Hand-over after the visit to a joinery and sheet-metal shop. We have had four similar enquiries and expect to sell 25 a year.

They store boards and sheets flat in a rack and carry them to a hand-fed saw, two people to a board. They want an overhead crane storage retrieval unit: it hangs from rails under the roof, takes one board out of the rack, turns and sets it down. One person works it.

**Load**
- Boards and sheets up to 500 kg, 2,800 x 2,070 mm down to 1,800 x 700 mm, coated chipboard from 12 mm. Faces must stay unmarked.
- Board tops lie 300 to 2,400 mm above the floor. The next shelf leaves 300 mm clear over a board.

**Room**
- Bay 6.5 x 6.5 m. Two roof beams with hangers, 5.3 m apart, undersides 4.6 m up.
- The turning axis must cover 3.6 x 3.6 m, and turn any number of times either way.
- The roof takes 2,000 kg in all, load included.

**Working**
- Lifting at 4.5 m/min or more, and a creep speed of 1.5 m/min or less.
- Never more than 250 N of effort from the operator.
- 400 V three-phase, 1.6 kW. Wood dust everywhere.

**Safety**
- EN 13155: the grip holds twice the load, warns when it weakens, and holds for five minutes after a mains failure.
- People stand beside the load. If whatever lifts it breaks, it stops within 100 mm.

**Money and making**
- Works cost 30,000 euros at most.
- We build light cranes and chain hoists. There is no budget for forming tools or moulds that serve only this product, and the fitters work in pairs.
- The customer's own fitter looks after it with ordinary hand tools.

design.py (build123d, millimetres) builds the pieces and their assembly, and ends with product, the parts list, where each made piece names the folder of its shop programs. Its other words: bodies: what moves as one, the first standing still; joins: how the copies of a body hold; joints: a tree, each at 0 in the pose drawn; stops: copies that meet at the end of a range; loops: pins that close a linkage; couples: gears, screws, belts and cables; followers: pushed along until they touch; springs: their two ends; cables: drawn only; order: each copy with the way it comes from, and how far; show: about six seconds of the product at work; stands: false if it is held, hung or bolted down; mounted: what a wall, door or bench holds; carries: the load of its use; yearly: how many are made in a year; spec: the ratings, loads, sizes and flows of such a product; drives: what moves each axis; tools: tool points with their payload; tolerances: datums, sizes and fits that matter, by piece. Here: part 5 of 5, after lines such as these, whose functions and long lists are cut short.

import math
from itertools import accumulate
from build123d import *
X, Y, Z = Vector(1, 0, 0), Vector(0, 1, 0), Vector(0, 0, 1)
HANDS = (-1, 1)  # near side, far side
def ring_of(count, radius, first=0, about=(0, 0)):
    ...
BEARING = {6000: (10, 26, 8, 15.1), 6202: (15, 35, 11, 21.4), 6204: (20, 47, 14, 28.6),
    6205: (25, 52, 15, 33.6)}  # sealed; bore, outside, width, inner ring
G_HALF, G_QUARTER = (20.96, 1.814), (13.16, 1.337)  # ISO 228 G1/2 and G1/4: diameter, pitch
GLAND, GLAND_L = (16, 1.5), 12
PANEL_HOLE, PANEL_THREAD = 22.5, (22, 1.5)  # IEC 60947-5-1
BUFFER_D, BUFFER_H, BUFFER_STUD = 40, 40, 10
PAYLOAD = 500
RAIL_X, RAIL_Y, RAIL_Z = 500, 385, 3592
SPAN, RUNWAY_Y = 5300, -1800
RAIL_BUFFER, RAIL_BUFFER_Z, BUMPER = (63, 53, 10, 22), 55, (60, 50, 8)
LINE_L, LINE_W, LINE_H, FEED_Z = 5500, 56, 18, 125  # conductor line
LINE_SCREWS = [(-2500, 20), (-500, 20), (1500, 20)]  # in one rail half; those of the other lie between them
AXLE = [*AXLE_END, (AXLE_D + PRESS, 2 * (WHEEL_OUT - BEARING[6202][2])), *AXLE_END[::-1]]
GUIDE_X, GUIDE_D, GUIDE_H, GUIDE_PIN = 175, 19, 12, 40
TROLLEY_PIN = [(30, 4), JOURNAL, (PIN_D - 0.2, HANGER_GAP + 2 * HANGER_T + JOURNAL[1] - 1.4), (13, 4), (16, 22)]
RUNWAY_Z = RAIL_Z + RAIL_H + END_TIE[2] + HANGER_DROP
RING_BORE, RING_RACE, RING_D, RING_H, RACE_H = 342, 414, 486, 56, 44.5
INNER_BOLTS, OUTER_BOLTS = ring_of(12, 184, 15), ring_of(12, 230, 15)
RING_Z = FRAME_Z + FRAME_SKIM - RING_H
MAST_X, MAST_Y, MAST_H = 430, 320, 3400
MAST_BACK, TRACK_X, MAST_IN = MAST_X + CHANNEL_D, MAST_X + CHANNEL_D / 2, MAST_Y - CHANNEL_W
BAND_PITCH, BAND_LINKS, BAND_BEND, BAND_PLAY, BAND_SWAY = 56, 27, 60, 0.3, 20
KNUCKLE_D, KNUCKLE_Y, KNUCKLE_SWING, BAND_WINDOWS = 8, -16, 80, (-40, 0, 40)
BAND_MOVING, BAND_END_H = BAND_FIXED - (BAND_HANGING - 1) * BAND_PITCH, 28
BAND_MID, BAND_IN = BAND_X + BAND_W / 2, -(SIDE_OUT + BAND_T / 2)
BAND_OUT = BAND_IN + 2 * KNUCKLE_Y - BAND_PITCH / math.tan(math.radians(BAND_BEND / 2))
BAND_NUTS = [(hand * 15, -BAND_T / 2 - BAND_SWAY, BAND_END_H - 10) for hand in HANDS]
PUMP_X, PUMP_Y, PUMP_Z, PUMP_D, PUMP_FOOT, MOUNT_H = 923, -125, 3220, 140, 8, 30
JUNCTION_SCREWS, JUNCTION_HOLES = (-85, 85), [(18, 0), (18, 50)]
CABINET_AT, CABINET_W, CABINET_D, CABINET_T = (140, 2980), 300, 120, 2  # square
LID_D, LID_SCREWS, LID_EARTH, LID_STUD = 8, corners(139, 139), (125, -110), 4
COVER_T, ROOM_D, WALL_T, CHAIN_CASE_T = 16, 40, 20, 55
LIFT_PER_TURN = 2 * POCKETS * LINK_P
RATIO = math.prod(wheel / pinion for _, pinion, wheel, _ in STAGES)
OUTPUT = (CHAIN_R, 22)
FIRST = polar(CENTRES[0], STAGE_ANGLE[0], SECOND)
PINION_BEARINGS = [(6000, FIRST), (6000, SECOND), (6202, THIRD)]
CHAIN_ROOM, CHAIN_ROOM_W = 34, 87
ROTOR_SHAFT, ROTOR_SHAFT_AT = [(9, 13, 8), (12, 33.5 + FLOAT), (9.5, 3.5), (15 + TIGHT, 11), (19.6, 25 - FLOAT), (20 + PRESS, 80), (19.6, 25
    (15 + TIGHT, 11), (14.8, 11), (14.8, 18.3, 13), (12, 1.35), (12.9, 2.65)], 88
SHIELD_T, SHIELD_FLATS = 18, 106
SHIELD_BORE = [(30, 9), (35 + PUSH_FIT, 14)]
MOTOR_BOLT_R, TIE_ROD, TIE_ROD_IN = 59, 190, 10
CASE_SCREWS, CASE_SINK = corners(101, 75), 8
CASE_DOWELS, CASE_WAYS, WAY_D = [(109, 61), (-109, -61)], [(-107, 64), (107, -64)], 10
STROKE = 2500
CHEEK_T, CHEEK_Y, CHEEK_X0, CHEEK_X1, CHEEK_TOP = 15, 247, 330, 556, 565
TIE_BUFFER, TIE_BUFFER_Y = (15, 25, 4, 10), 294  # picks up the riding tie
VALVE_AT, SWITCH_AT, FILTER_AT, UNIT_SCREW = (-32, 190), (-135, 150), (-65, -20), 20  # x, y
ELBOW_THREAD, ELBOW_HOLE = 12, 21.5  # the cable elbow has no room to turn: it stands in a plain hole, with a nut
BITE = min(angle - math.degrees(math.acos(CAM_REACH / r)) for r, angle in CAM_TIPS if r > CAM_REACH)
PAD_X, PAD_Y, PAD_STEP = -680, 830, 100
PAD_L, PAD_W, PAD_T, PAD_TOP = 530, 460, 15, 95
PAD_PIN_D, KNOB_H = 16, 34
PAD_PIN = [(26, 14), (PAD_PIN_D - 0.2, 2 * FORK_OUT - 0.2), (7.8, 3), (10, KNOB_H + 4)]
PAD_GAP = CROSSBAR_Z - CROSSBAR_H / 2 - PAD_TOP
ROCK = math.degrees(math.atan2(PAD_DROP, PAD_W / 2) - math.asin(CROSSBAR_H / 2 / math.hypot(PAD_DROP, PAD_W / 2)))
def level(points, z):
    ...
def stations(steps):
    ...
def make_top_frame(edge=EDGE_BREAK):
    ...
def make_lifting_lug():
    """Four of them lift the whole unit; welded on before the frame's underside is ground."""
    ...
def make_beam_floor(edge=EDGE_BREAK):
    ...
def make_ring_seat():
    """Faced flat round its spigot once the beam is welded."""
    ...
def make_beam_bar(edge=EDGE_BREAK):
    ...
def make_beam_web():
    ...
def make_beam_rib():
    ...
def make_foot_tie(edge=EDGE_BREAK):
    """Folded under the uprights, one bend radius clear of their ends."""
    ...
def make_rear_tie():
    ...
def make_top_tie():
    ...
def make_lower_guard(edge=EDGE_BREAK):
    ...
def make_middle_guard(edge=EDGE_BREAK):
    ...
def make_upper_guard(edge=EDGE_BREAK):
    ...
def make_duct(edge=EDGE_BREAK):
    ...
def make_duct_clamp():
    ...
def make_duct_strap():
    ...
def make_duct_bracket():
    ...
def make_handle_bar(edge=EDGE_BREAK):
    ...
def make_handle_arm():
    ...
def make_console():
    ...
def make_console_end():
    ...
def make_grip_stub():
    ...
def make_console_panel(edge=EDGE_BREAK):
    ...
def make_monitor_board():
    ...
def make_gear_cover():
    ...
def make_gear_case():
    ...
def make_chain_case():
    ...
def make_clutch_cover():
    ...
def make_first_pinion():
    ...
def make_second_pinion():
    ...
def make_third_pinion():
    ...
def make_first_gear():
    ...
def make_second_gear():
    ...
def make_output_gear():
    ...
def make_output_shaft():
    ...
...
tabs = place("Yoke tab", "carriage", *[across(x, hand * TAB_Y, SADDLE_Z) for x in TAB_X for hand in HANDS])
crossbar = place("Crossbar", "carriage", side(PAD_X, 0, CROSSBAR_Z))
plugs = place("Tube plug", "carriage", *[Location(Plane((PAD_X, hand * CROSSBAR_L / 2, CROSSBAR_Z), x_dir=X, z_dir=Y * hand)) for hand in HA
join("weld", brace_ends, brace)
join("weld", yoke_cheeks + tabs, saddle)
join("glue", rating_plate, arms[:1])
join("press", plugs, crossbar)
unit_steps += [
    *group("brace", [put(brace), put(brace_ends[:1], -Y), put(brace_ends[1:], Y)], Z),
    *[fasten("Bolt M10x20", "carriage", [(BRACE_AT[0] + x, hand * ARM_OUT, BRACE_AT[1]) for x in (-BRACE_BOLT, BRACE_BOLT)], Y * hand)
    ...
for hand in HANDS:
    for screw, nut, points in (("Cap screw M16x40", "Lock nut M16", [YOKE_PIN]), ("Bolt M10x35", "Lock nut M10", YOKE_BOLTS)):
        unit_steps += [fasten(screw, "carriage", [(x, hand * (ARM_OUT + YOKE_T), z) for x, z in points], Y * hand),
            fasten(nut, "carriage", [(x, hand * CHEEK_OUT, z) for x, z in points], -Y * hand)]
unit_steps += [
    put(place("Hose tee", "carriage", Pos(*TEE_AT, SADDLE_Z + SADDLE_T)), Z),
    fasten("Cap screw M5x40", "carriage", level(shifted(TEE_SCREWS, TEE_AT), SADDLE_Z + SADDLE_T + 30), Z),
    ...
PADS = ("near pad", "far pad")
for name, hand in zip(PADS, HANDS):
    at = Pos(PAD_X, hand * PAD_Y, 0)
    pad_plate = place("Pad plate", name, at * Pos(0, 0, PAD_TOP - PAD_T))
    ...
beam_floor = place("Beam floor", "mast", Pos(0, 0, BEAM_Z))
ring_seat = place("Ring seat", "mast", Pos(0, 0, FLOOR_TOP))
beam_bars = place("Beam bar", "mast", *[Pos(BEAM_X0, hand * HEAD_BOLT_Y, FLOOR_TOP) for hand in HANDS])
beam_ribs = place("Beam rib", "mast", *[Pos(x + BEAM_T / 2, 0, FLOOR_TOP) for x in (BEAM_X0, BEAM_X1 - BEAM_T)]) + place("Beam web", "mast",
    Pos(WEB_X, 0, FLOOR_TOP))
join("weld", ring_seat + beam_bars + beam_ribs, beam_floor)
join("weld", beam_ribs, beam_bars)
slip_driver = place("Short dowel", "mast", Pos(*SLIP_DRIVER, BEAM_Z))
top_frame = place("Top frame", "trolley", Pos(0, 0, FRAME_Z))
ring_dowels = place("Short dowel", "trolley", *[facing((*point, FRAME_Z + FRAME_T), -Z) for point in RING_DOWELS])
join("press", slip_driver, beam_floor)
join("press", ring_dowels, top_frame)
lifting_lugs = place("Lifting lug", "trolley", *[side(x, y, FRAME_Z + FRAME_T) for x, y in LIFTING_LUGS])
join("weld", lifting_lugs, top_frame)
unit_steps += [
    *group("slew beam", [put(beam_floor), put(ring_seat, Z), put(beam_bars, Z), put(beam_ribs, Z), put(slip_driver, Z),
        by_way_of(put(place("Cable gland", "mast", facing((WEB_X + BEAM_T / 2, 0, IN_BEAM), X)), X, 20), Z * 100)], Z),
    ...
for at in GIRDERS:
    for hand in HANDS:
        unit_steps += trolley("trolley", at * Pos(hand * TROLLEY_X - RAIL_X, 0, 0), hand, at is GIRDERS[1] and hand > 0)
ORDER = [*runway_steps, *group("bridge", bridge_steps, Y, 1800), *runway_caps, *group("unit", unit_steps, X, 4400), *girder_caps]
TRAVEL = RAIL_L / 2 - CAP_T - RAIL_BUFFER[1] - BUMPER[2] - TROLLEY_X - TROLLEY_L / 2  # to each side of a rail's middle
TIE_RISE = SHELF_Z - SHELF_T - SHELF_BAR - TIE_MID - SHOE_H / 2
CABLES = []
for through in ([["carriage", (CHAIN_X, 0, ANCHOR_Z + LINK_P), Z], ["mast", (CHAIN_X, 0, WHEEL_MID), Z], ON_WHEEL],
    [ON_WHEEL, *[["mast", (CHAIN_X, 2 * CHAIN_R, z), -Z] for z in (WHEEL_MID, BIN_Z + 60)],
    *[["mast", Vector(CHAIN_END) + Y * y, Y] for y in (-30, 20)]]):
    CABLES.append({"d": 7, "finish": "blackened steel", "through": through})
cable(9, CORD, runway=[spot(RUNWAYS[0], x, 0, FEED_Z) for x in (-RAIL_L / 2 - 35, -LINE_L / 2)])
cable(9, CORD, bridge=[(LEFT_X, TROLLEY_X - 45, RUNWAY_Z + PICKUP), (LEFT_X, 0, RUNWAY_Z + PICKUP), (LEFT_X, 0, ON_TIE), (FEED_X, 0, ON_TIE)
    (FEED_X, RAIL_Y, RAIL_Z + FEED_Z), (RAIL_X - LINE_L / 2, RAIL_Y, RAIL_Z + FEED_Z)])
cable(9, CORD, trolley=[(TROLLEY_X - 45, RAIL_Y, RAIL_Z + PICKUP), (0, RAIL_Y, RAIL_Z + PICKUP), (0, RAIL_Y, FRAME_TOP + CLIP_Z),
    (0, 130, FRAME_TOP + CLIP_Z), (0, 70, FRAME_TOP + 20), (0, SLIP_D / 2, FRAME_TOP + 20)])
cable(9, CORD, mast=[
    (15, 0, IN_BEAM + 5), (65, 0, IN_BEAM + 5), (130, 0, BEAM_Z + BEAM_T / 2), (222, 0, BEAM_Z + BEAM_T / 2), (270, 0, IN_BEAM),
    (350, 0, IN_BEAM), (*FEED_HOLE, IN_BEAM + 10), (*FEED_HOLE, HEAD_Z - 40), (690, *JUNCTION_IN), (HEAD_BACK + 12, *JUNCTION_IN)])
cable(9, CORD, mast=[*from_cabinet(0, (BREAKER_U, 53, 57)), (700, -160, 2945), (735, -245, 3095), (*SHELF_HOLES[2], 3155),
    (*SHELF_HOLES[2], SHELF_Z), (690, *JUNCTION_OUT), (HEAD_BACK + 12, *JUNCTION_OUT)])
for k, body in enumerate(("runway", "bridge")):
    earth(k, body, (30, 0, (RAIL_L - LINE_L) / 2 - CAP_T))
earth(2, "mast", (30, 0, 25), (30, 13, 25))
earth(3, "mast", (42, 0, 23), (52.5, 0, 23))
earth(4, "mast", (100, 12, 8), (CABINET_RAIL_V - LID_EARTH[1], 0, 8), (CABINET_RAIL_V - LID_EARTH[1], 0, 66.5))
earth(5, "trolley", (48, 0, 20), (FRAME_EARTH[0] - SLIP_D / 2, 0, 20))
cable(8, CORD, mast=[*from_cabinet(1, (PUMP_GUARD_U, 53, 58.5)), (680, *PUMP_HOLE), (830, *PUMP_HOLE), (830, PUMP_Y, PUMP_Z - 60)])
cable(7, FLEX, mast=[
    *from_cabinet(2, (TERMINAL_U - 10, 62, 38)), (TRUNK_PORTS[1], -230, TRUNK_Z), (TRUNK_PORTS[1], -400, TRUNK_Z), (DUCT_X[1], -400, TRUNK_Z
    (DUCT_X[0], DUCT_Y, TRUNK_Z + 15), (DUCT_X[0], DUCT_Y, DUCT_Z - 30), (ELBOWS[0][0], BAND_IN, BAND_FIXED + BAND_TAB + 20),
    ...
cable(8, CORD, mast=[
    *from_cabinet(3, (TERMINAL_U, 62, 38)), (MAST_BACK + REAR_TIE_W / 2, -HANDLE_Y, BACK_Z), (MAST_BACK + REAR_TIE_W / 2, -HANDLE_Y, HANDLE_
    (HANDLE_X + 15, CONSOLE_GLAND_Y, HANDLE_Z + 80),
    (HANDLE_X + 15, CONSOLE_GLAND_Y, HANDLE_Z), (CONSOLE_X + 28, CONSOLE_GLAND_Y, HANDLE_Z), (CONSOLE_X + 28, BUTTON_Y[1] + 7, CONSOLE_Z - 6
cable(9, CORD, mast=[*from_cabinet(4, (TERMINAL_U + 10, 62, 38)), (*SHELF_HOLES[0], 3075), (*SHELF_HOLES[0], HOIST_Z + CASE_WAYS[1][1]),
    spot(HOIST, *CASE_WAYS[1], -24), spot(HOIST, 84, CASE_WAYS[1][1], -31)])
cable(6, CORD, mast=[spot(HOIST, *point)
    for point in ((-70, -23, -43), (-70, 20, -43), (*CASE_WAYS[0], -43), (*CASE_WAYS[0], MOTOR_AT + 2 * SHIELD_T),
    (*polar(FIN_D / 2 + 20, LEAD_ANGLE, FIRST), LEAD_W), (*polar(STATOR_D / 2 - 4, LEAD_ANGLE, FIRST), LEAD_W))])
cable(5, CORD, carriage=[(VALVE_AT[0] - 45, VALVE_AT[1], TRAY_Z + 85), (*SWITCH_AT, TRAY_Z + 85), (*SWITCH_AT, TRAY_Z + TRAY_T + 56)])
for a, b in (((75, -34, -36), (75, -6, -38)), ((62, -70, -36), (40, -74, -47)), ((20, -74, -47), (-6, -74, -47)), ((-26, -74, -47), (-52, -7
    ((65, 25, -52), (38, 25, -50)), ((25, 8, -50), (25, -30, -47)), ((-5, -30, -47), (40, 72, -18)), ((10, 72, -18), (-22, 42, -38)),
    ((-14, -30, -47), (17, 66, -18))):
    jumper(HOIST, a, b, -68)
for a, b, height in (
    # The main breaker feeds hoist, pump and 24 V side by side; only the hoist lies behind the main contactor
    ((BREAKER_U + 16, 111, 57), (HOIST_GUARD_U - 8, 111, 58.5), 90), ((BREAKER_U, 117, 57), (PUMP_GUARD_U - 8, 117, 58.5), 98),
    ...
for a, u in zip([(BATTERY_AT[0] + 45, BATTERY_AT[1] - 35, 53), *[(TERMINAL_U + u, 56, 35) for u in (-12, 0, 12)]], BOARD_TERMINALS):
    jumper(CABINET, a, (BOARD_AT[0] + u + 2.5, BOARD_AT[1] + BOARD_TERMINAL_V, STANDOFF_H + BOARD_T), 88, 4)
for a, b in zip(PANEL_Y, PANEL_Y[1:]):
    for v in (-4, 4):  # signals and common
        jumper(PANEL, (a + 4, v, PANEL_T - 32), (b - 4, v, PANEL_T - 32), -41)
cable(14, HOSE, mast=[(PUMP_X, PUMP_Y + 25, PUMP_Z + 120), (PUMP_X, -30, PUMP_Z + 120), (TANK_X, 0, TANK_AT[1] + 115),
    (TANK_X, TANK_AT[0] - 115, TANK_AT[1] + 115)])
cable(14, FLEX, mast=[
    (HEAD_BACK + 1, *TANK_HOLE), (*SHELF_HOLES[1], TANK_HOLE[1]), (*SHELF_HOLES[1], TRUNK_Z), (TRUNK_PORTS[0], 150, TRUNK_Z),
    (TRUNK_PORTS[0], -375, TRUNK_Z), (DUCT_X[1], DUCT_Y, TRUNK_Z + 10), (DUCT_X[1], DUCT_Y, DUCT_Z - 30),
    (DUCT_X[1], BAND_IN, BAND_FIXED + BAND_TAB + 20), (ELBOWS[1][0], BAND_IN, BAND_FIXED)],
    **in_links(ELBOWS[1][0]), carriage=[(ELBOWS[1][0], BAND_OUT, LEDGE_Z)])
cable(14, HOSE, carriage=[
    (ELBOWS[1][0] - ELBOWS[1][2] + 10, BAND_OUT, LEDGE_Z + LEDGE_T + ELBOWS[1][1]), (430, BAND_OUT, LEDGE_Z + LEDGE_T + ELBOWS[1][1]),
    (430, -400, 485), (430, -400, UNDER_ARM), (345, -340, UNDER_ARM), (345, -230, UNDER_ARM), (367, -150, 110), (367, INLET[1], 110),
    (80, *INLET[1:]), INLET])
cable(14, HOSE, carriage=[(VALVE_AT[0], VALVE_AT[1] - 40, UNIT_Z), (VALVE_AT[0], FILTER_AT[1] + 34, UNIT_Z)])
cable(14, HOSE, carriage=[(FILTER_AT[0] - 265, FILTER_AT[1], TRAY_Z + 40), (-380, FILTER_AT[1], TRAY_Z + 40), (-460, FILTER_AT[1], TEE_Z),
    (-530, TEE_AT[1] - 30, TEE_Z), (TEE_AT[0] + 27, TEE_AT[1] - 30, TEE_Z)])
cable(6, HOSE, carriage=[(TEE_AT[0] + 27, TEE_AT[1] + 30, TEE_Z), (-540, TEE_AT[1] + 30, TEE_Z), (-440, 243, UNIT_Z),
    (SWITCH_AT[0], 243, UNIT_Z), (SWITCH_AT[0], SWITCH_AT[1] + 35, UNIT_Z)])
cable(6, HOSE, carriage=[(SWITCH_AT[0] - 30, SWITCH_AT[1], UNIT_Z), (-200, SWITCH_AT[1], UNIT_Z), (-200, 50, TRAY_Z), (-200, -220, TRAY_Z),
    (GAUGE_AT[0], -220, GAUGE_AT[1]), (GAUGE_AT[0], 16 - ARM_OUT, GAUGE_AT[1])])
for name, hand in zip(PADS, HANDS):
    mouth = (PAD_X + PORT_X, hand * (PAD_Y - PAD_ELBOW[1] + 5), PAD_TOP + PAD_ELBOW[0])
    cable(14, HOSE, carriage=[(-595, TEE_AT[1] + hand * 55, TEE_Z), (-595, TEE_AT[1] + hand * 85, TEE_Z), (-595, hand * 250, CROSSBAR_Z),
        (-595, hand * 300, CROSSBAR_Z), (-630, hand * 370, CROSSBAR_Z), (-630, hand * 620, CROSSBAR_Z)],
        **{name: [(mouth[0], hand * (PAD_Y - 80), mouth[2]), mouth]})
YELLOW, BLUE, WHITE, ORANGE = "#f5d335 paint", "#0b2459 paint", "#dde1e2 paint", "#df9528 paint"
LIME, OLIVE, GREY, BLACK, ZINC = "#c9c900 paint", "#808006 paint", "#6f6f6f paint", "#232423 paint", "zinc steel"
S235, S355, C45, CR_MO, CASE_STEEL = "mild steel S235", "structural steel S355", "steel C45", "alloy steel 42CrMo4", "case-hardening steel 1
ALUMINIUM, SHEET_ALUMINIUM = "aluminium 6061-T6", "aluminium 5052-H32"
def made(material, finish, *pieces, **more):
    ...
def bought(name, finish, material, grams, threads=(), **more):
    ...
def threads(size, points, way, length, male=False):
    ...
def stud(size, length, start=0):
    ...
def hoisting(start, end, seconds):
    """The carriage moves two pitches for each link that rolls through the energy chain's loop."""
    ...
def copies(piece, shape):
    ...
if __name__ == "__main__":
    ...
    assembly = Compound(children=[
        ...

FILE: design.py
        *copies("Cheek rib", make_cheek_rib()),  # Cheek rib
        *copies("Carriage post", make_carriage_post()),  # Carriage post
        *copies("Near arm plate", make_near_arm_plate()),  # Near arm plate
        *copies("Far arm plate", make_far_arm_plate()),  # Far arm plate
        *copies("Spring lug", make_spring_lug()),  # Spring lug
        *copies("Catch stop", make_catch_stop()),  # Catch stop
        *copies("Catch bush", make_catch_bush()),  # Catch bush

        *copies("Catch lever", make_catch_lever()),  # Catch lever
        *copies("Long dowel", make_dowel(32)),  # Long dowel
        *copies("Anchor pin", make_anchor_pin()),  # Anchor pin
        *copies("Anchor clip", make_anchor_clip()),  # Anchor clip
        *copies("Chain end link", make_chain_end_link()),  # Chain end link
        *copies("Catch spring", make_catch_spring()),  # Catch spring
        *copies("Catch shaft", make_catch_shaft()),  # Catch shaft
        *copies("Catch cam", make_catch_cam()),  # Catch cam
        *copies("Catch jaw", make_catch_jaw()),  # Catch jaw
        *copies("Tie buffer", make_tie_buffer()),  # Tie buffer
        *copies("Roller stud", make_roller_stud()),  # Roller stud
        *copies("Roller ring", make_roller_ring()),  # Roller ring
        *copies("Roller shim", make_roller_shim()),  # Roller shim
        *copies("Roller retainer", make_roller_retainer()),  # Roller retainer
        *copies("Lift buffer", make_lift_buffer()),  # Lift buffer
        *copies("Foot tie", make_foot_tie()),  # Foot tie
        *copies("Gear cover", make_gear_cover()),  # Gear cover
        *copies("Gear case", make_gear_case()),  # Gear case
        *copies("Chain case", make_chain_case()),  # Chain case
        *copies("First pinion", make_first_pinion()),  # First pinion
        *copies("Second pinion", make_second_pinion()),  # Second pinion
        *copies("Third pinion", make_third_pinion()),  # Third pinion
        *copies("First gear", make_first_gear()),  # First gear
        *copies("Second gear", make_second_gear()),  # Second gear
        *copies("Output gear", make_output_gear()),  # Output gear
        *copies("Bearing 6000 inner", make_inner_ring(6000)),  # Bearing 6000 inner
        *copies("Bearing 6000 outer", make_outer_ring(6000)),  # Bearing 6000 outer
        *copies("Output shaft", make_output_shaft()),  # Output shaft
        *copies("Chain wheel half", make_chain_wheel_half()),  # Chain wheel half
        *copies("Chain guide half", make_chain_guide_half()),  # Chain guide half
        *copies("Chain stripper", make_chain_stripper()),  # Chain stripper
        *copies("Shaft seal", make_shaft_seal()),  # Shaft seal
        *copies("Cover O-ring", make_cover_o_ring()),  # Cover O-ring
        *copies("Filler plug", make_filler_plug()),  # Filler plug
        *copies("Bearing 6205 inner", make_inner_ring(6205)),  # Bearing 6205 inner
        *copies("Bearing 6205 outer", make_outer_ring(6205)),  # Bearing 6205 outer
        *copies("Bearing 6204 inner", make_inner_ring(6204)),  # Bearing 6204 inner
        *copies("Bearing 6204 outer", make_outer_ring(6204)),  # Bearing 6204 outer
        *copies("Circlip", make_circlip()),  # Circlip
        *copies("Short dowel", make_dowel(20)),  # Short dowel
        *copies("Rotor shaft", make_rotor_shaft()),  # Rotor shaft
        *copies("Hoist rotor", make_hoist_rotor()),  # Hoist rotor
        *copies("Hoist stator", make_hoist_stator()),  # Hoist stator
        *copies("Motor tube", make_motor_tube()),  # Motor tube
        *copies("Motor shield", make_motor_shield()),  # Motor shield
        *copies("Motor fan", make_motor_fan()),  # Motor fan
        *copies("Lead bush", make_lead_bush()),  # Lead bush
        *copies("Wave washer", make_wave_washer()),  # Wave washer
        *copies("Cowl sleeve", make_cowl_sleeve()),  # Cowl sleeve
        *copies("Clutch disc", make_clutch_disc()),  # Clutch disc
        *copies("Clutch lining", make_clutch_lining()),  # Clutch lining
        *copies("Clutch spring", make_clutch_spring()),  # Clutch spring
        *copies("Short hat rail", make_short_hat_rail()),  # Short hat rail
        *copies("Limit switch spindle", make_limit_switch_spindle()),  # Limit switch spindle
        *copies("Fan cowl", make_fan_cowl()),  # Fan cowl
        *copies("Tie rod", make_tie_rod()),  # Tie rod
        *copies("Clutch cover", make_clutch_cover()),  # Clutch cover
        *copies("Brake magnet", make_brake_magnet()),  # Brake magnet
        *copies("Brake disc", make_brake_disc()),  # Brake disc
        *copies("Limit switch", make_limit_switch()),  # Limit switch
        *copies("Transformer", make_transformer()),  # Transformer
        *copies("Brake rectifier", make_brake_rectifier()),  # Brake rectifier
        *copies("Reversing contactor", make_reversing_contactor()),  # Reversing contactor
        *copies("Speed contactor", make_contactor()),  # Speed contactor
        *copies("Contactor", make_contactor()),  # Contactor
        *copies("Terminal block", make_terminal_block()),  # Terminal block
        *copies("Hoist hood", make_hoist_hood()),  # Hoist hood
        *copies("Chain box", make_chain_box()),  # Chain box
        *copies("Chain stop", make_chain_stop()),  # Chain stop
        *copies("Cabinet", make_cabinet()),  # Cabinet
        *copies("Standoff", make_standoff()),  # Standoff
        *copies("Long hat rail", make_long_hat_rail()),  # Long hat rail
        *copies("Double-deck terminal block", make_double_deck_terminal_block()),  # Double-deck terminal block
        *copies("Main breaker", make_main_breaker()),  # Main breaker
        *copies("Motor breaker", make_motor_breaker()),  # Motor breaker
        *copies("Power supply", make_power_supply()),  # Power supply
        *copies("Hoist breaker", make_motor_breaker()),  # Hoist breaker
        *copies("Backup battery", make_backup_battery()),  # Backup battery
        *copies("Monitor board", make_monitor_board()),  # Monitor board
        *copies("Cabinet lid", make_cabinet_lid()),  # Cabinet lid
        *copies("Junction box", make_junction_box()),  # Junction box
        *copies("Vacuum tank", make_vacuum_tank()),  # Vacuum tank
        *copies("Pump mount", make_pump_mount()),  # Pump mount
        *copies("Vacuum pump", make_vacuum_pump()),  # Vacuum pump
        *copies("Eye bolt", make_eye_bolt()),  # Eye bolt
        *copies("Handle bar", make_handle_bar()),  # Handle bar
        *copies("Handle arm", make_handle_arm()),  # Handle arm
        *copies("Console", make_console()),  # Console
        *copies("Console end", make_console_end()),  # Console end
        *copies("Grip stub", make_grip_stub()),  # Grip stub
        *copies("Grip", make_grip()),  # Grip
        *copies("Rear tie", make_rear_tie()),  # Rear tie
        *copies("Top tie", make_top_tie()),  # Top tie
        *copies("Cable bush", make_cable_bush()),  # Cable bush
        *copies("Push button", make_push_button()),  # Push button
        *copies("Emergency stop", make_emergency_stop()),  # Emergency stop
        *copies("Green lamp", make_green_lamp()),  # Green lamp
        *copies("Red lamp", make_red_lamp()),  # Red lamp
        *copies("Lower guard", make_lower_guard()),  # Lower guard
        *copies("Middle guard", make_middle_guard()),  # Middle guard
        *copies("Upper guard", make_upper_guard()),  # Upper guard
        *copies("Console panel", make_console_panel()),  # Console panel
        *copies("Panel nut", make_panel_nut()),  # Panel nut
        *copies("Duct clamp", make_duct_clamp()),  # Duct clamp
        *copies("Duct strap", make_duct_strap()),  # Duct strap
        *copies("Duct", make_duct()),  # Duct
        *copies("Fixed end bracket", make_fixed_end_bracket()),  # Fixed end bracket
        *copies("Moving end bracket", make_moving_end_bracket()),  # Moving end bracket
        *copies("Open inner link", make_open_inner_link()),  # Open inner link
        *copies("Open outer link", make_open_outer_link()),  # Open outer link
        *copies("Covered inner link", make_covered_inner_link()),  # Covered inner link
        *copies("Covered outer link", make_covered_outer_link()),  # Covered outer link
        *copies("Foot box", make_foot_box()),  # Foot box
        *copies("Elbow ledge", make_elbow_ledge()),  # Elbow ledge
        *copies("Duct bracket", make_duct_bracket()),  # Duct bracket
        *copies("Cable elbow", make_cable_elbow()),  # Cable elbow
        *copies("Elbow nut", make_elbow_nut()),  # Elbow nut
        *copies("Hose elbow", make_hose_elbow()),  # Hose elbow
        *copies("Brace tube", make_brace_tube()),  # Brace tube
        *copies("Brace end", make_brace_end()),  # Brace end
        *copies("Rating plate", make_rating_plate()),  # Rating plate
        *copies("Saddle", make_saddle()),  # Saddle
        *copies("Yoke cheek", make_yoke_cheek()),  # Yoke cheek
        *copies("Yoke tab", make_yoke_tab()),  # Yoke tab
        *copies("Crossbar", make_crossbar()),  # Crossbar
        *copies("Tube plug", make_tube_plug()),  # Tube plug
        *copies("Valve tray", make_valve_tray()),  # Valve tray
        *copies("Suction valve", make_suction_valve()),  # Suction valve
        *copies("Vacuum switch", make_vacuum_switch()),  # Vacuum switch
        *copies("Vacuum filter", make_vacuum_filter()),  # Vacuum filter
        *copies("Vacuum gauge", make_vacuum_gauge()),  # Vacuum gauge
        *copies("Hose tee", make_hose_tee()),  # Hose tee
        *copies("Pad plate", make_pad_plate()),  # Pad plate
        *copies("Seal frame", make_seal_frame()),  # Seal frame
        *copies("Long suction seal", make_long_suction_seal()),  # Long suction seal
        *copies("Short suction seal", make_short_suction_seal()),  # Short suction seal
        *copies("Pad rib", make_pad_rib()),  # Pad rib
        *copies("Pad spring", make_pad_spring()),  # Pad spring
        *copies("Pad fork", make_pad_fork()),  # Pad fork
        *copies("Pad elbow", make_pad_elbow()),  # Pad elbow
        *copies("Pad pin", make_pad_pin()),  # Pad pin
        *copies("Star knob", make_star_knob()),  # Star knob
        *copies("Spring cotter", make_spring_cotter()),  # Spring cotter
        *copies("Beam floor", make_beam_floor()),  # Beam floor
        *copies("Ring seat", make_ring_seat()),  # Ring seat
        *copies("Beam bar", make_beam_bar()),  # Beam bar
        *copies("Beam rib", make_beam_rib()),  # Beam rib
        *copies("Beam web", make_beam_web()),  # Beam web
        *copies("Slewing ring inner", make_slewing_ring_inner()),  # Slewing ring inner
        *copies("Slewing ring outer", make_slewing_ring_outer()),  # Slewing ring outer
        *copies("Top frame", make_top_frame()),  # Top frame
        *copies("Lifting lug", make_lifting_lug()),  # Lifting lug
        *copies("Slip ring stator", make_slip_ring_stator()),  # Slip ring stator
        *copies("Slip ring rotor", make_slip_ring_rotor()),  # Slip ring rotor
        *copies("Bolt M8x12", make_bolt(8, 12)),  # Bolt M8x12
        *copies("Bolt M8x16", make_bolt(8, 16)),  # Bolt M8x16
        *copies("Bolt M8x20", make_bolt(8, 20)),  # Bolt M8x20
        *copies("Bolt M8x25", make_bolt(8, 25)),  # Bolt M8x25
        *copies("Bolt M10x20", make_bolt(10, 20)),  # Bolt M10x20
        *copies("Bolt M10x35", make_bolt(10, 35)),  # Bolt M10x35
        *copies("Bolt M12x25", make_bolt(12, 25)),  # Bolt M12x25
        *copies("Bolt M12x35", make_bolt(12, 35)),  # Bolt M12x35
        *copies("Bolt M12x45", make_bolt(12, 45)),  # Bolt M12x45
        *copies("Bolt M12x120", make_bolt(12, 120)),  # Bolt M12x120
        *copies("Bolt M16x35", make_bolt(16, 35)),  # Bolt M16x35
        *copies("Bolt M16x50", make_bolt(16, 50)),  # Bolt M16x50
        *copies("Button screw M4x8", make_button_screw(4, 8)),  # Button screw M4x8
        *copies("Button screw M5x8", make_button_screw(5, 8)),  # Button screw M5x8
        *copies("Button screw M5x12", make_button_screw(5, 12)),  # Button screw M5x12
        *copies("Button screw M5x16", make_button_screw(5, 16)),  # Button screw M5x16
        *copies("Button screw M6x10", make_button_screw(6, 10)),  # Button screw M6x10
        *copies("Button screw M6x16", make_button_screw(6, 16)),  # Button screw M6x16
        *copies("Button screw M6x20", make_button_screw(6, 20)),  # Button screw M6x20
        *copies("Button screw M8x10", make_button_screw(8, 10)),  # Button screw M8x10
        *copies("Button screw M8x16", make_button_screw(8, 16)),  # Button screw M8x16
        *copies("Cap screw M3x6", make_cap_screw(3, 6)),  # Cap screw M3x6
        *copies("Cap screw M4x10", make_cap_screw(4, 10)),  # Cap screw M4x10
        *copies("Cap screw M4x25", make_cap_screw(4, 25)),  # Cap screw M4x25
        *copies("Cap screw M4x45", make_cap_screw(4, 45)),  # Cap screw M4x45
        *copies("Cap screw M5x16", make_cap_screw(5, 16)),  # Cap screw M5x16
        *copies("Cap screw M5x40", make_cap_screw(5, 40)),  # Cap screw M5x40
        *copies("Cap screw M6x20", make_cap_screw(6, 20)),  # Cap screw M6x20
        *copies("Cap screw M6x30", make_cap_screw(6, 30)),  # Cap screw M6x30
        *copies("Cap screw M6x70", make_cap_screw(6, 70)),  # Cap screw M6x70
        *copies("Cap screw M6x80", make_cap_screw(6, 80)),  # Cap screw M6x80
        *copies("Cap screw M16x40", make_cap_screw(16, 40)),  # Cap screw M16x40
        *copies("Lock nut M5", make_lock_nut(5)),  # Lock nut M5
        *copies("Lock nut M10", make_lock_nut(10)),  # Lock nut M10
        *copies("Lock nut M12", make_lock_nut(12)),  # Lock nut M12
        *copies("Lock nut M16", make_lock_nut(16)),  # Lock nut M16
        *copies("Nut M10", make_nut(10)),  # Nut M10
        *copies("Set screw M5x6", make_set_screw(5, 6)),  # Set screw M5x6
        *copies("Washer M5", make_washer(5)),  # Washer M5
        *copies("Washer M6", make_washer(6)),  # Washer M6
        *copies("Washer M8", make_washer(8)),  # Washer M8
        *copies("Washer M12", make_washer(12)),  # Washer M12
        *copies("Washer M16", make_washer(16)),  # Washer M16
    ])

SLEWING_RING = "four-point ball slewing ring bearing 486 x 342 x 56, sealed, 25 kN m"
ROLLER = "combined roller bearing 107.7 x 31, stud 60 tapped M16"
BRAKE = "spring-applied disc brake size 06, 6 N m, 180 V DC 20 W, hub with hexagon 8"
MOTOR = "pole-changing induction motor set, stator 100 x 80 and cage rotor, 400 V 720 W, 2825 and 675 rpm, with thermal contact"
LIMIT = "geared cam limit switch 25:1, two contacts"
ENERGY_CHAIN, LINK_GREY = "energy chain 150 x 40, 27 links of pitch 56, with end brackets", "#7d7d7d plastic"
SLIP_RING = "slip ring, 4 ways, 400 V 16 A"
product = {
    "name": "Overhead crane storage retrieval unit",
    "yearly": 25,
    "pieces": {
        **made(S355, YELLOW, "Rail half", "End tie"),
        **made(S235, YELLOW, "Rail cap"),
        **made(S355, ZINC, "Trolley plate", "Trolley bumper", "Hanger cheek", "Hanger foot"),
        **made("PA6", "white plastic", "Wheel", "Counter roller"),
        **made(C45, "steel", "Axle"),
        **made(C45, ZINC, "Trolley pin", threads=stud(16, TROLLEY_PIN[-1][1], stations(TROLLEY_PIN)[-1])),
        **made(S355, BLUE, "Top frame", "Lifting lug", "Beam floor", "Ring seat", "Beam bar", "Beam rib", "Beam web"),
        **made(S355, WHITE, "Near upright", "Far upright", "Near head side", "Far head side", "Head flange", "Head back", "Hoist shelf",
            "Front shelf bar", "Rear shelf bar", "Stop plate", "Foot box"),
        **made(S235, WHITE, "Tie rest", "Head trunk", "Trunk cap", "Foot tie", "Riding tie", "Duct clamp", "Handle bar", "Handle arm", "Elbow ledge",
            "Duct strap", "Valve tray"),
        **made("acetal (POM)", "white plastic", "Tie shoe"),
        **made(S235, BLUE, "Rear tie", "Top tie", "Duct", "Console", "Console end", "Grip stub", "Console panel"),
        **made(SHEET_ALUMINIUM, OLIVE, "Lower guard", "Middle guard", "Upper guard"),
        **made(S235, GREY, "Duct bracket"),
        **made("FR4", "green plastic", "Monitor board"),
        **made(ALUMINIUM, BLACK, "Gear cover", "Gear case", "Motor shield"),
        **made(ALUMINIUM, BLACK, "Chain case",
            threads=threads(5, level(ring_of(4, MOTOR_BOLT_R, 45, FIRST), CHAIN_CASE_T), -Z, 12) + threads(6, level(CASE_SCREWS, 0), Z, 15)),
        **made("aluminium 6063-T6", BLACK, "Motor tube"),
        **made(CASE_STEEL, "steel", "First pinion", "Second pinion", "Third pinion", "First gear", "Second gear", "Output gear", "Chain wheel half",
            "Chain guide half", "Chain stripper"),
        **made(CR_MO, "steel", "Output shaft"),
        **made(C45, "steel", "Clutch disc"),
        **made("PA12", "black plastic", "Clutch cover"),
        **made(C45, "steel", "Rotor shaft", threads=stud(12, ROTOR_SHAFT[1][1], stations(ROTOR_SHAFT)[2])),
        **made("spring steel", "steel", "Clutch spring", "Pad spring"),
        **made("PA12", "#e3bd2a plastic", "Hoist hood", "Fan cowl"),
        **made("PA12", "#8d8b8c plastic", "Chain box", "Motor fan"),
        **made(S355, ORANGE, "Carriage cheek", "Carriage post", "Near arm plate", "Far arm plate", "Cross tube", "Spring lug", "Catch stop",
            "Cheek rib", "Roller retainer", "Brace tube", "Brace end", "Saddle", "Yoke cheek", "Yoke tab"),
        **made(CR_MO, "blackened steel", "Catch shaft", "Catch cam", "Catch jaw", "Catch lever", "Anchor pin"),
        **made(SHEET_ALUMINIUM, WHITE, "Rating plate"),
        **made(S355, GREY, "Crossbar", "Pad fork"),
        **made(ALUMINIUM, LIME, "Pad plate"),
        **made(ALUMINIUM, "aluminium", "Seal frame"),
        **made("rubber EPDM", "#454547 plastic", "Long suction seal", "Short suction seal", "Pad rib"),
        **made(C45, ZINC, "Pad pin", threads=stud(10, PAD_PIN[-1][1], stations(PAD_PIN)[-1])),
        **FASTENERS,
        **{f"Bearing {size} {ring}": {"bought": f"BEARING {size}"} for size in BEARING for ring in ("inner", "outer")},
        "Tie rod": {"bought": f"ROD M5x{TIE_ROD}"},
        "Short dowel": {"bought": "ISO2338 6x20"},
        "Long dowel": {"bought": "ISO2338 6x32"},
        "Guide dowel": {"bought": f"ISO2338 6x{GUIDE_PIN}"},
        "Axle clip": {"bought": "DIN6799 12"},
        "Anchor clip": {"bought": "DIN6799 6"},
        "Standoff": {"bought": "STANDOFF M3x10"},
        "Spring pin": bought("coiled pin ISO 8750 6 x 40", "steel", "spring steel", 6),
        "Circlip": bought("circlip DIN 471 22 x 1.2", "blackened steel", "spring steel", 2, flexible=True),
        "Eye bolt": bought("eye bolt DIN 580 M10", ZINC, "steel", 110, stud(10, 17)),
        "Guide roller": bought("guide roller 6 x 19 x 12 with a PTFE-lined bore", "steel", "steel", 22),
        "Roller sleeve": bought("ground steel sleeve IR 20 x 25 x 17", "steel", "bearing steel 100Cr6", 24),
        "Catch bush": bought("flanged plain bush 25 x 28 x 16.5, PTFE-lined", "bronze", "phosphor bronze", 22),
        "Lift buffer": bought("rubber buffer 40 x 40, M8 stud", "black rubber", "rubber NR", 80, stud(8, BUFFER_STUD)),
        "Rail buffer": bought("rubber crane buffer 63 x 53, M10 stud, 200 J", "black rubber", "rubber NR", 250, stud(*RAIL_BUFFER[2:])),
        "Tie buffer": bought("rubber buffer 15 x 25, M4 stud", "#c98a3a rubber", "rubber NR", 9, stud(*TIE_BUFFER[2:])),
        "Roller shim": bought("shim ring DIN 988 60 x 75 x 1", "steel", "steel", 12),
        "Slewing ring inner": bought(SLEWING_RING, "blackened steel", "steel", 13000, threads(12, level(INNER_BOLTS, 0), Z, 25)),
        "Slewing ring outer": bought(SLEWING_RING, "blackened steel", "steel", 16000, threads(12, level(OUTER_BOLTS, RING_H), -Z, 25)),
        "Roller stud": bought(ROLLER, "steel", "bearing steel 100Cr6", 1600, threads(16, [(0, 0, 1 - CHEEK_T)], Z, 30)),
        "Roller ring": bought(ROLLER, "steel", "bearing steel 100Cr6", 1200),
        "Catch spring": bought("tension spring 2.5 x 22, free length 110, 2 N/mm", "steel", "spring steel", 73),
        "Chain end link": bought("case-hardened profile steel hoist chain 5.7 x 16, rated 1000 kg: its last link", "blackened steel", "steel", 12),
        "Chain stop": bought("chain end stop for 5.7 x 16 chain", "black plastic", "PA6", 70),
        "Hoist stator": bought(MOTOR, "copper", "steel", 3900),
        "Hoist rotor": bought(MOTOR, "steel", "steel", 1200),
        "Clutch lining": bought("friction lining 49 x 30 x 3", "brown plastic", "phenolic laminate", 7),
        "Shaft seal": bought("radial shaft seal 10 x 18 x 4, NBR", "black rubber", "rubber NBR", 1),
        "Cover O-ring": bought("O-ring 215 x 2, NBR 70", "black rubber", "rubber NBR", 3),
        "Filler plug": bought("filler plug G1/4 with breather valve", "brass", "brass", 26, stud(G_QUARTER, 8)),
        "Wave washer": bought("wave spring washer for bearing 6202, free height 3", "steel", "spring steel", 1, flexible=True),
        "Cowl sleeve": bought("steel spacer sleeve 5.3 x 8 x 4", ZINC, "steel", 1),
        "Brake magnet": bought(BRAKE, ZINC, "steel", 900),
        "Brake disc": bought(BRAKE, "dark grey plastic", "steel", 80),
        "Limit switch": bought(LIMIT, "black plastic", "PA6", 110),
        "Limit switch spindle": bought(LIMIT, "steel", "steel", 13),
        "Transformer": bought("control transformer 400 V to 42 V, 20 VA, with fuse", "blue plastic", "steel", 520),
        "Brake rectifier": bought("half-wave brake rectifier 400 V 1 A, with terminals for a DC-side contact", "black plastic", "PA6", 30),
        "Contactor": bought("mini contactor, 3 poles, 400 V 9 A, coil 24 V DC, rail clip", "light grey plastic", "PA6", 180),
        "Reversing contactor": bought("reversing pair of mini contactors, 4 poles each, mechanically interlocked, 400 V 9 A, rail clip",
            "light grey plastic", "PA6", 380),
        "Speed contactor": bought("mini contactor, 2 making and 2 breaking poles, 400 V 9 A, rail clip", "light grey plastic", "PA6", 180),
        "Terminal block": bought("terminal block, 8 ways with earth, pitch 3.5, 1.5 mm2, 500 V 16 A, rail clip", "grey plastic", "PA6", 60),
        "Double-deck terminal block": bought("double-deck terminal block, 20 ways with earth, pitch 3.5, 1.5 mm2, 500 V 16 A, rail clip",
            "grey plastic", "PA6", 90),
        "Main breaker": bought("main switch and circuit breaker, 3 poles, 400 V 10 A, rail clip", "white plastic", "PA6", 350),
        "Motor breaker": bought("motor protection circuit breaker, 3 poles, 400 V 1.6 A, rail clip", "light grey plastic", "PA6", 260),
        "Hoist breaker": bought("motor protection circuit breaker, 3 poles, 400 V 2.5 A, rail clip", "light grey plastic", "PA6", 260),
        "Backup battery": bought("DC UPS 24 V 3 A with charger, fused 1.3 Ah battery and mains contact, rail clip", "grey plastic", "PA6", 520),
        "Power supply": bought("power supply 400 V to 24 V DC 30 W, rail clip", "grey plastic", "PA6", 220),
        "Short hat rail": bought("top-hat rail EN 60715 35 x 7.5 x 170", ZINC, "steel", 58),
        "Long hat rail": bought("top-hat rail EN 60715 35 x 7.5 x 280", ZINC, "steel", 95),
        "Conductor line": bought("enclosed conductor line, 4 poles, 400 V 25 A, with end feed", "green plastic", "PVC", 6500,
            threads(5, [(hand * x, hand * y, LINE_H) for x, y in LINE_SCREWS for hand in HANDS], -Z, 12.5)),
        "Current collector": bought("current collector, 4 sprung brushes on arms that float sideways, 400 V 25 A", "black plastic", "PA6", 350),
        "Slip ring stator": bought(SLIP_RING, "aluminium", "aluminium", 600),
        "Slip ring rotor": bought(SLIP_RING, "aluminium", "aluminium", 200),
        "Junction box": bought("junction box with terminals and earth stud, 205 x 70 x 60, 400 V, IP65", "#c3c0a8 plastic", "PC", 450,
            threads(5, [(0, v, 0) for v in JUNCTION_SCREWS], Z, 10)),
        "Cabinet": bought("steel enclosure 300 x 300 x 120, IP66, punched to order", WHITE, "steel", 3900,
            threads(5, level(LID_SCREWS, CABINET_D), -Z, 12)),
        "Cabinet lid": bought("enclosure lid 300 x 300 with gasket and earth stud, IP66", WHITE, "steel", 1500,
            threads(5, [(LID_EARTH[0], -LID_EARTH[1], LID_D + LID_STUD)], -Z, LID_D + LID_STUD - CABINET_T)),
        "Cable gland": bought("cable gland M16 x 1.5, long thread, for 5 to 10 mm", "grey plastic", "PA6", 8, stud(GLAND, GLAND_L)),
        "Earth lug": bought("earth ring terminal M5 for 1.5 mm2", "steel", "copper", 1.5),
        "Cable clip": bought("lined cable clip 9 mm", ZINC, "steel", 5),
        "Cable bush": bought("rubber grommet 8 x 10", "black rubber", "rubber", 1),
        "Lead bush": bought("rubber grommet 6 x 10", "black rubber", "rubber", 1),
        "Push button": bought("push button 22 mm, two steps, 42 V 2 A", "black plastic", "PA6", 25, stud(PANEL_THREAD, 14)),
        "Emergency stop": bought("emergency stop button 22 mm, two breaking contacts", "red plastic", "PA6", 50, stud(PANEL_THREAD, 14)),
        "Green lamp": bought("pilot lamp 22 mm, green, 24 V 0.5 W", "green plastic", "PC", 20, stud(PANEL_THREAD, 14)),
        "Red lamp": bought("pilot lamp with buzzer 22 mm, red, 24 V 1 W", "red plastic", "PC", 20, stud(PANEL_THREAD, 14)),
        "Panel nut": bought("panel nut M22 x 1.5", "black plastic", "PA6", 2, threads(PANEL_THREAD, [(0, 0, 0)], Z, 5)),
        "Grip": bought("rubber grip 22 x 110", "black rubber", "rubber", 55),
        **{f"{cover} {kind} link": bought(ENERGY_CHAIN, LINK_GREY, "PA6", 90) for cover in ("Open", "Covered") for kind in ("inner", "outer")},
        "Fixed end bracket": bought(ENERGY_CHAIN, LINK_GREY, "PA6", 110),
        "Moving end bracket": bought(ENERGY_CHAIN, LINK_GREY, "PA6", 80, threads(6, BAND_NUTS, Y, 16)),
        "Vacuum pump": bought("dry rotary vane vacuum pump 10 m3/h with filter and silencer, 400 V 370 W", "#aaa7ad paint", "aluminium", 16000),
        "Pump mount": bought("rubber mount 30 x 30, M8 stud and thread", "black rubber", "rubber NR", 45,
            stud(8, BUFFER_STUD) + threads(8, [(0, 0, MOUNT_H)], -Z, 10)),
        "Vacuum tank": bought("vacuum tank 7 l with check valve", WHITE, "steel", 4200),
        "Suction valve": bought("bistable 3/2 vacuum solenoid valve G1/2 with position contacts, 24 V 8 W", "white plastic", "aluminium", 1100,
            threads(5, [(hand * UNIT_SCREW, 0, 0) for hand in HANDS], Z, 11)),
        "Vacuum switch": bought("vacuum switch 0.6 bar, 24 V 1 A", "light grey plastic", "aluminium", 280,
            threads(5, [(hand * UNIT_SCREW, 0, 0) for hand in HANDS], Z, 11)),
        "Vacuum filter": bought("in-line vacuum dust filter G1/2", "#c9cdcc plastic", "aluminium", 900,
            threads(5, [(hand * UNIT_SCREW, 0, 0) for hand in HANDS], Z, 11)),
        "Vacuum gauge": bought("vacuum gauge 50, G1/4 at the back", "white plastic", "brass", 110, stud(G_QUARTER, 16)),
        "Hose tee": bought("vacuum distributor, three ports G1/2 and a gauge port", "black plastic", "aluminium", 300),
        "Cable elbow": bought("angled cable gland G1/2", "brass", "brass", 190, stud(G_HALF, ELBOW_THREAD)),
        "Elbow nut": bought("gland lock nut G1/2", "brass", "brass", 12, threads(G_HALF, [(0, 0, 0)], Z, 5)),
        "Hose elbow": bought("swivel hose bend G1/2, long", "brass", "brass", 320, stud(G_HALF, ELBOW_THREAD)),
        "Pad elbow": bought("swivel hose elbow G1/2", "bronze", "brass", 120, stud(G_HALF, ELBOW_THREAD)),
        "Star knob": bought("star knob DIN 6336 50, M10 through", "black plastic", "PA6", 40, threads(10, [(0, 0, 0)], Z, KNOB_H)),
        "Spring cotter": bought("spring cotter DIN 11024, wire 2", ZINC, "spring steel", 2),
        "Tube plug": bought("ribbed tube plug 80 x 60", "black plastic", "LDPE", 30),
    },

    "bodies": BODIES,
    "joins": JOINS,
    "joints": [
        # Bridge, trolley and slew are pushed by hand, and only their rolling friction holds them
        {"name": "bridge", "type": "slide", "on": "runway", "moves": "bridge", "at": [RAIL_X, 0, RUNWAY_Z], "axis": Y,
            "range": [RUNWAY_Y - TRAVEL, RUNWAY_Y + TRAVEL]},
        {"name": "trolley", "type": "slide", "on": "bridge", "moves": "trolley", "at": [0, 0, RAIL_Z], "axis": X,
            "range": [RAIL_X - TRAVEL, RAIL_X + TRAVEL]},
        {"name": "slew", "type": "hinge", "on": "trolley", "moves": "mast", "at": [0, 0, RING_Z + RING_H / 2], "axis": Z},
        {"name": "lift", "type": "slide", "on": "mast", "moves": "carriage", "at": [TRACK_X, 0, CATCH_Z], "axis": Z, "range": [0, STROKE]},
        {"name": "tie", "type": "slide", "on": "mast", "moves": "tie", "at": [MAST_X, 0, TIE_MID], "axis": Z, "range": [0, TIE_RISE]},
        *JOINTS,
    ],
    "stops": [
        {"joint": "bridge", "at": RUNWAY_Y - TRAVEL, "between": ["Trolley bumper-1", "Rail buffer-1"]},
        {"joint": "bridge", "at": RUNWAY_Y + TRAVEL, "between": ["Trolley bumper-2", "Rail buffer-2"]},
        {"joint": "trolley", "at": RAIL_X - TRAVEL, "between": ["Trolley bumper-5", "Rail buffer-5"]},
        {"joint": "trolley", "at": RAIL_X + TRAVEL, "between": ["Trolley bumper-6", "Rail buffer-6"]},
        # The limit switch stops the motor about 10 before each of these two buffers
        {"joint": "lift", "at": 0, "between": [cheeks[0], foot_buffers[0]]},
        {"joint": "lift", "at": STROKE, "between": [cheeks[0], top_buffers[0]]},
        {"joint": "tie", "at": 0, "between": ["Riding tie-1", rests[0]]},
        {"joint": "tie", "at": TIE_RISE, "between": ["Tie shoe-1", shelf_bars[0]]},
        {"joint": "catch", "at": 0, "between": [levers[0], catch_stops[0]]},
        {"joint": "catch", "at": BITE, "between": [cams[0], uprights[0]]},
        *[{"joint": name, "at": hand * ROCK, "between": [f"Pad plate-{k + 1}", "Crossbar-1"]} for k, name in enumerate(PADS) for hand in HANDS],
    ],
    "loops": [{"between": [f"link {BAND_LINKS}", "carriage"], "at": [BAND_MID, BAND_OUT - KNUCKLE_Y, BAND_MOVING], "axis": X}],
    "couples": COUPLES[::-1],
    "followers": [{"joint": "tie", "between": ["Riding tie-1", tie_buffers[0]], "toward": -1}],
    "springs": SPRINGS,
    # 2.43 N m x 84.6 x 0.9 on a chain wheel of radius 25.5; the clutch slips at 125%
    "drives": [{"joint": "lift", "by": stator + rotor, "rated": 7200, "peak": 9000, "speed": round(2825 / 60 / RATIO * LIFT_PER_TURN),
        "brake": True}],
    "tools": [{"on": "Crossbar-1", "at": [PAD_X, 0, PAD_TOP + PAD_GAP], "payload_kg": PAYLOAD}],
    # Supply rails
    #   400 V three-phase, 10 A: conductor lines, collectors, slip ring, junction box, main breaker; 4 x 1.5 mm2.
    #     The building's fused isolator ahead of the runway is left out
    #   Earth: the fourth pole, with a lug of its own on runway, bridge, top frame, cabinet with mast, its lid, and hoist.
    #   42 V AC, 0.5 A: fused transformer in the hoist, for the coils of its contactors.
    #   24 V DC, 1.25 A: power supply ahead of the main contactor, through the backup battery: 31 Wh sound the warning for a day.
    #   180 V DC, 0.1 A: brake rectifier, behind the reversing contactor.
    # Loads and inputs
    #   Hoist motor, 2.1 A, 9 A at the start: its own breaker, main contactor and interlocked reversing pair; the speed contactor
    #     breaks the slow winding before it makes the fast one; motor leads through the gear case.
    #     The hoist cable has eight cores: three phases, earth, 42 V, up, down and fast.
    #   Brake: rectifier, two leads; the reversing pair's fourth poles break its DC side, so that it closes in about 30 ms, or 3 mm.
    #   Limit switch and thermal contact: in the coil circuits of up and down. The fan sits on the rotor.
    #   Vacuum pump, 1.1 A: its motor breaker, ahead of the main contactor; pump cable.
    #   Suction valve, 0.35 A: the suction button, and both release buttons in series; carriage cable through the energy chain.
    #   Vacuum switch: the same cable; in series with the battery's mains contact it holds the monitor's relay, which frees lifting
    #     and lights the green lamp. Weak pads or a dead mains drop it: red lamp and buzzer.
    #   The valve's position contacts: with the pads vented, one frees lifting and the other silences the warning.
    #   Buttons and lamps: console cable.
    #   Emergency stop: drops the main contactor, which stops the hoist; pump, valve and warning stay on.
    #     That contactor's coil, 0.13 A, takes 24 V from the battery's mains contact, since the 42 V transformer lies behind its poles.
    "cables": CABLES,
    "order": ORDER,
    "show": [
        *hoisting(0, 17, 0.1),  # up to the shelf
        {"move": {"trolley": -900}, "seconds": 0.8},  # into the rack
        *hoisting(17, 16, 0.3),  # onto the board
        *hoisting(16, 17, 0.3),
        {"move": {"trolley": 600}, "seconds": 1},  # back out
        {"move": {"slew": 180, "bridge": -1500}, "seconds": 1.6},  # turn, and travel to the machine
        *hoisting(17, 6, 0.1),  # set down
    ],
    "carries": [{"on": ["Pad plate-1", "Pad plate-2"], "newtons": round(9.81 * PAYLOAD)}],
    "tolerances": {
        **{piece: {"general": "ISO 2768-mK",
            "features": [{"at": [*point, z], "size": "H7", "position": 0.04} for point in CASE_DOWELS for z in heights]
                + [{"at": [u + BEARING[size][1] / 2, v, z], "size": "JS6", "position": 0.04} for size, (u, v), z in seats]}
           for piece, heights, seats in (
               ("Gear cover", [COVER_T - 5], [(*pinion, COVER_T - 5) for pinion in PINION_BEARINGS]),
               ("Gear case", [5, ROOM_D + WALL_T - 5],
                   [(*pinion, ROOM_D + 5) for pinion in PINION_BEARINGS] + [(6205, OUTPUT, ROOM_D + WALL_T - 5)]),
               ("Chain case", [5], [(6204, OUTPUT, CHAIN_ROOM + 5)]))},
        "Motor shield": {"general": "ISO 2768-mK", "features": [{"at": [SHIELD_BORE[1][0] / 2, 0, SHIELD_T], "size": "JS6"}]},
        **{piece: {"general": "ISO 2768-mK",
            "features": [{"at": [steps[k][0] / 2, 0, stations(steps)[k] + steps[k][1] / 2], "size": "js6"} for k in seats]}
           for piece, steps, seats in (("Axle", AXLE, (2, 3, 4)), ("Rotor shaft", ROTOR_SHAFT, (3, 5, 7)))},
    },
    "stands": False,
    "mounted": sum(runway_halves, []),  # the runway's hangers belong to the building and are left out
    "spec": {"grams": 1100000, "volts": 400, "watts": 1600},
}
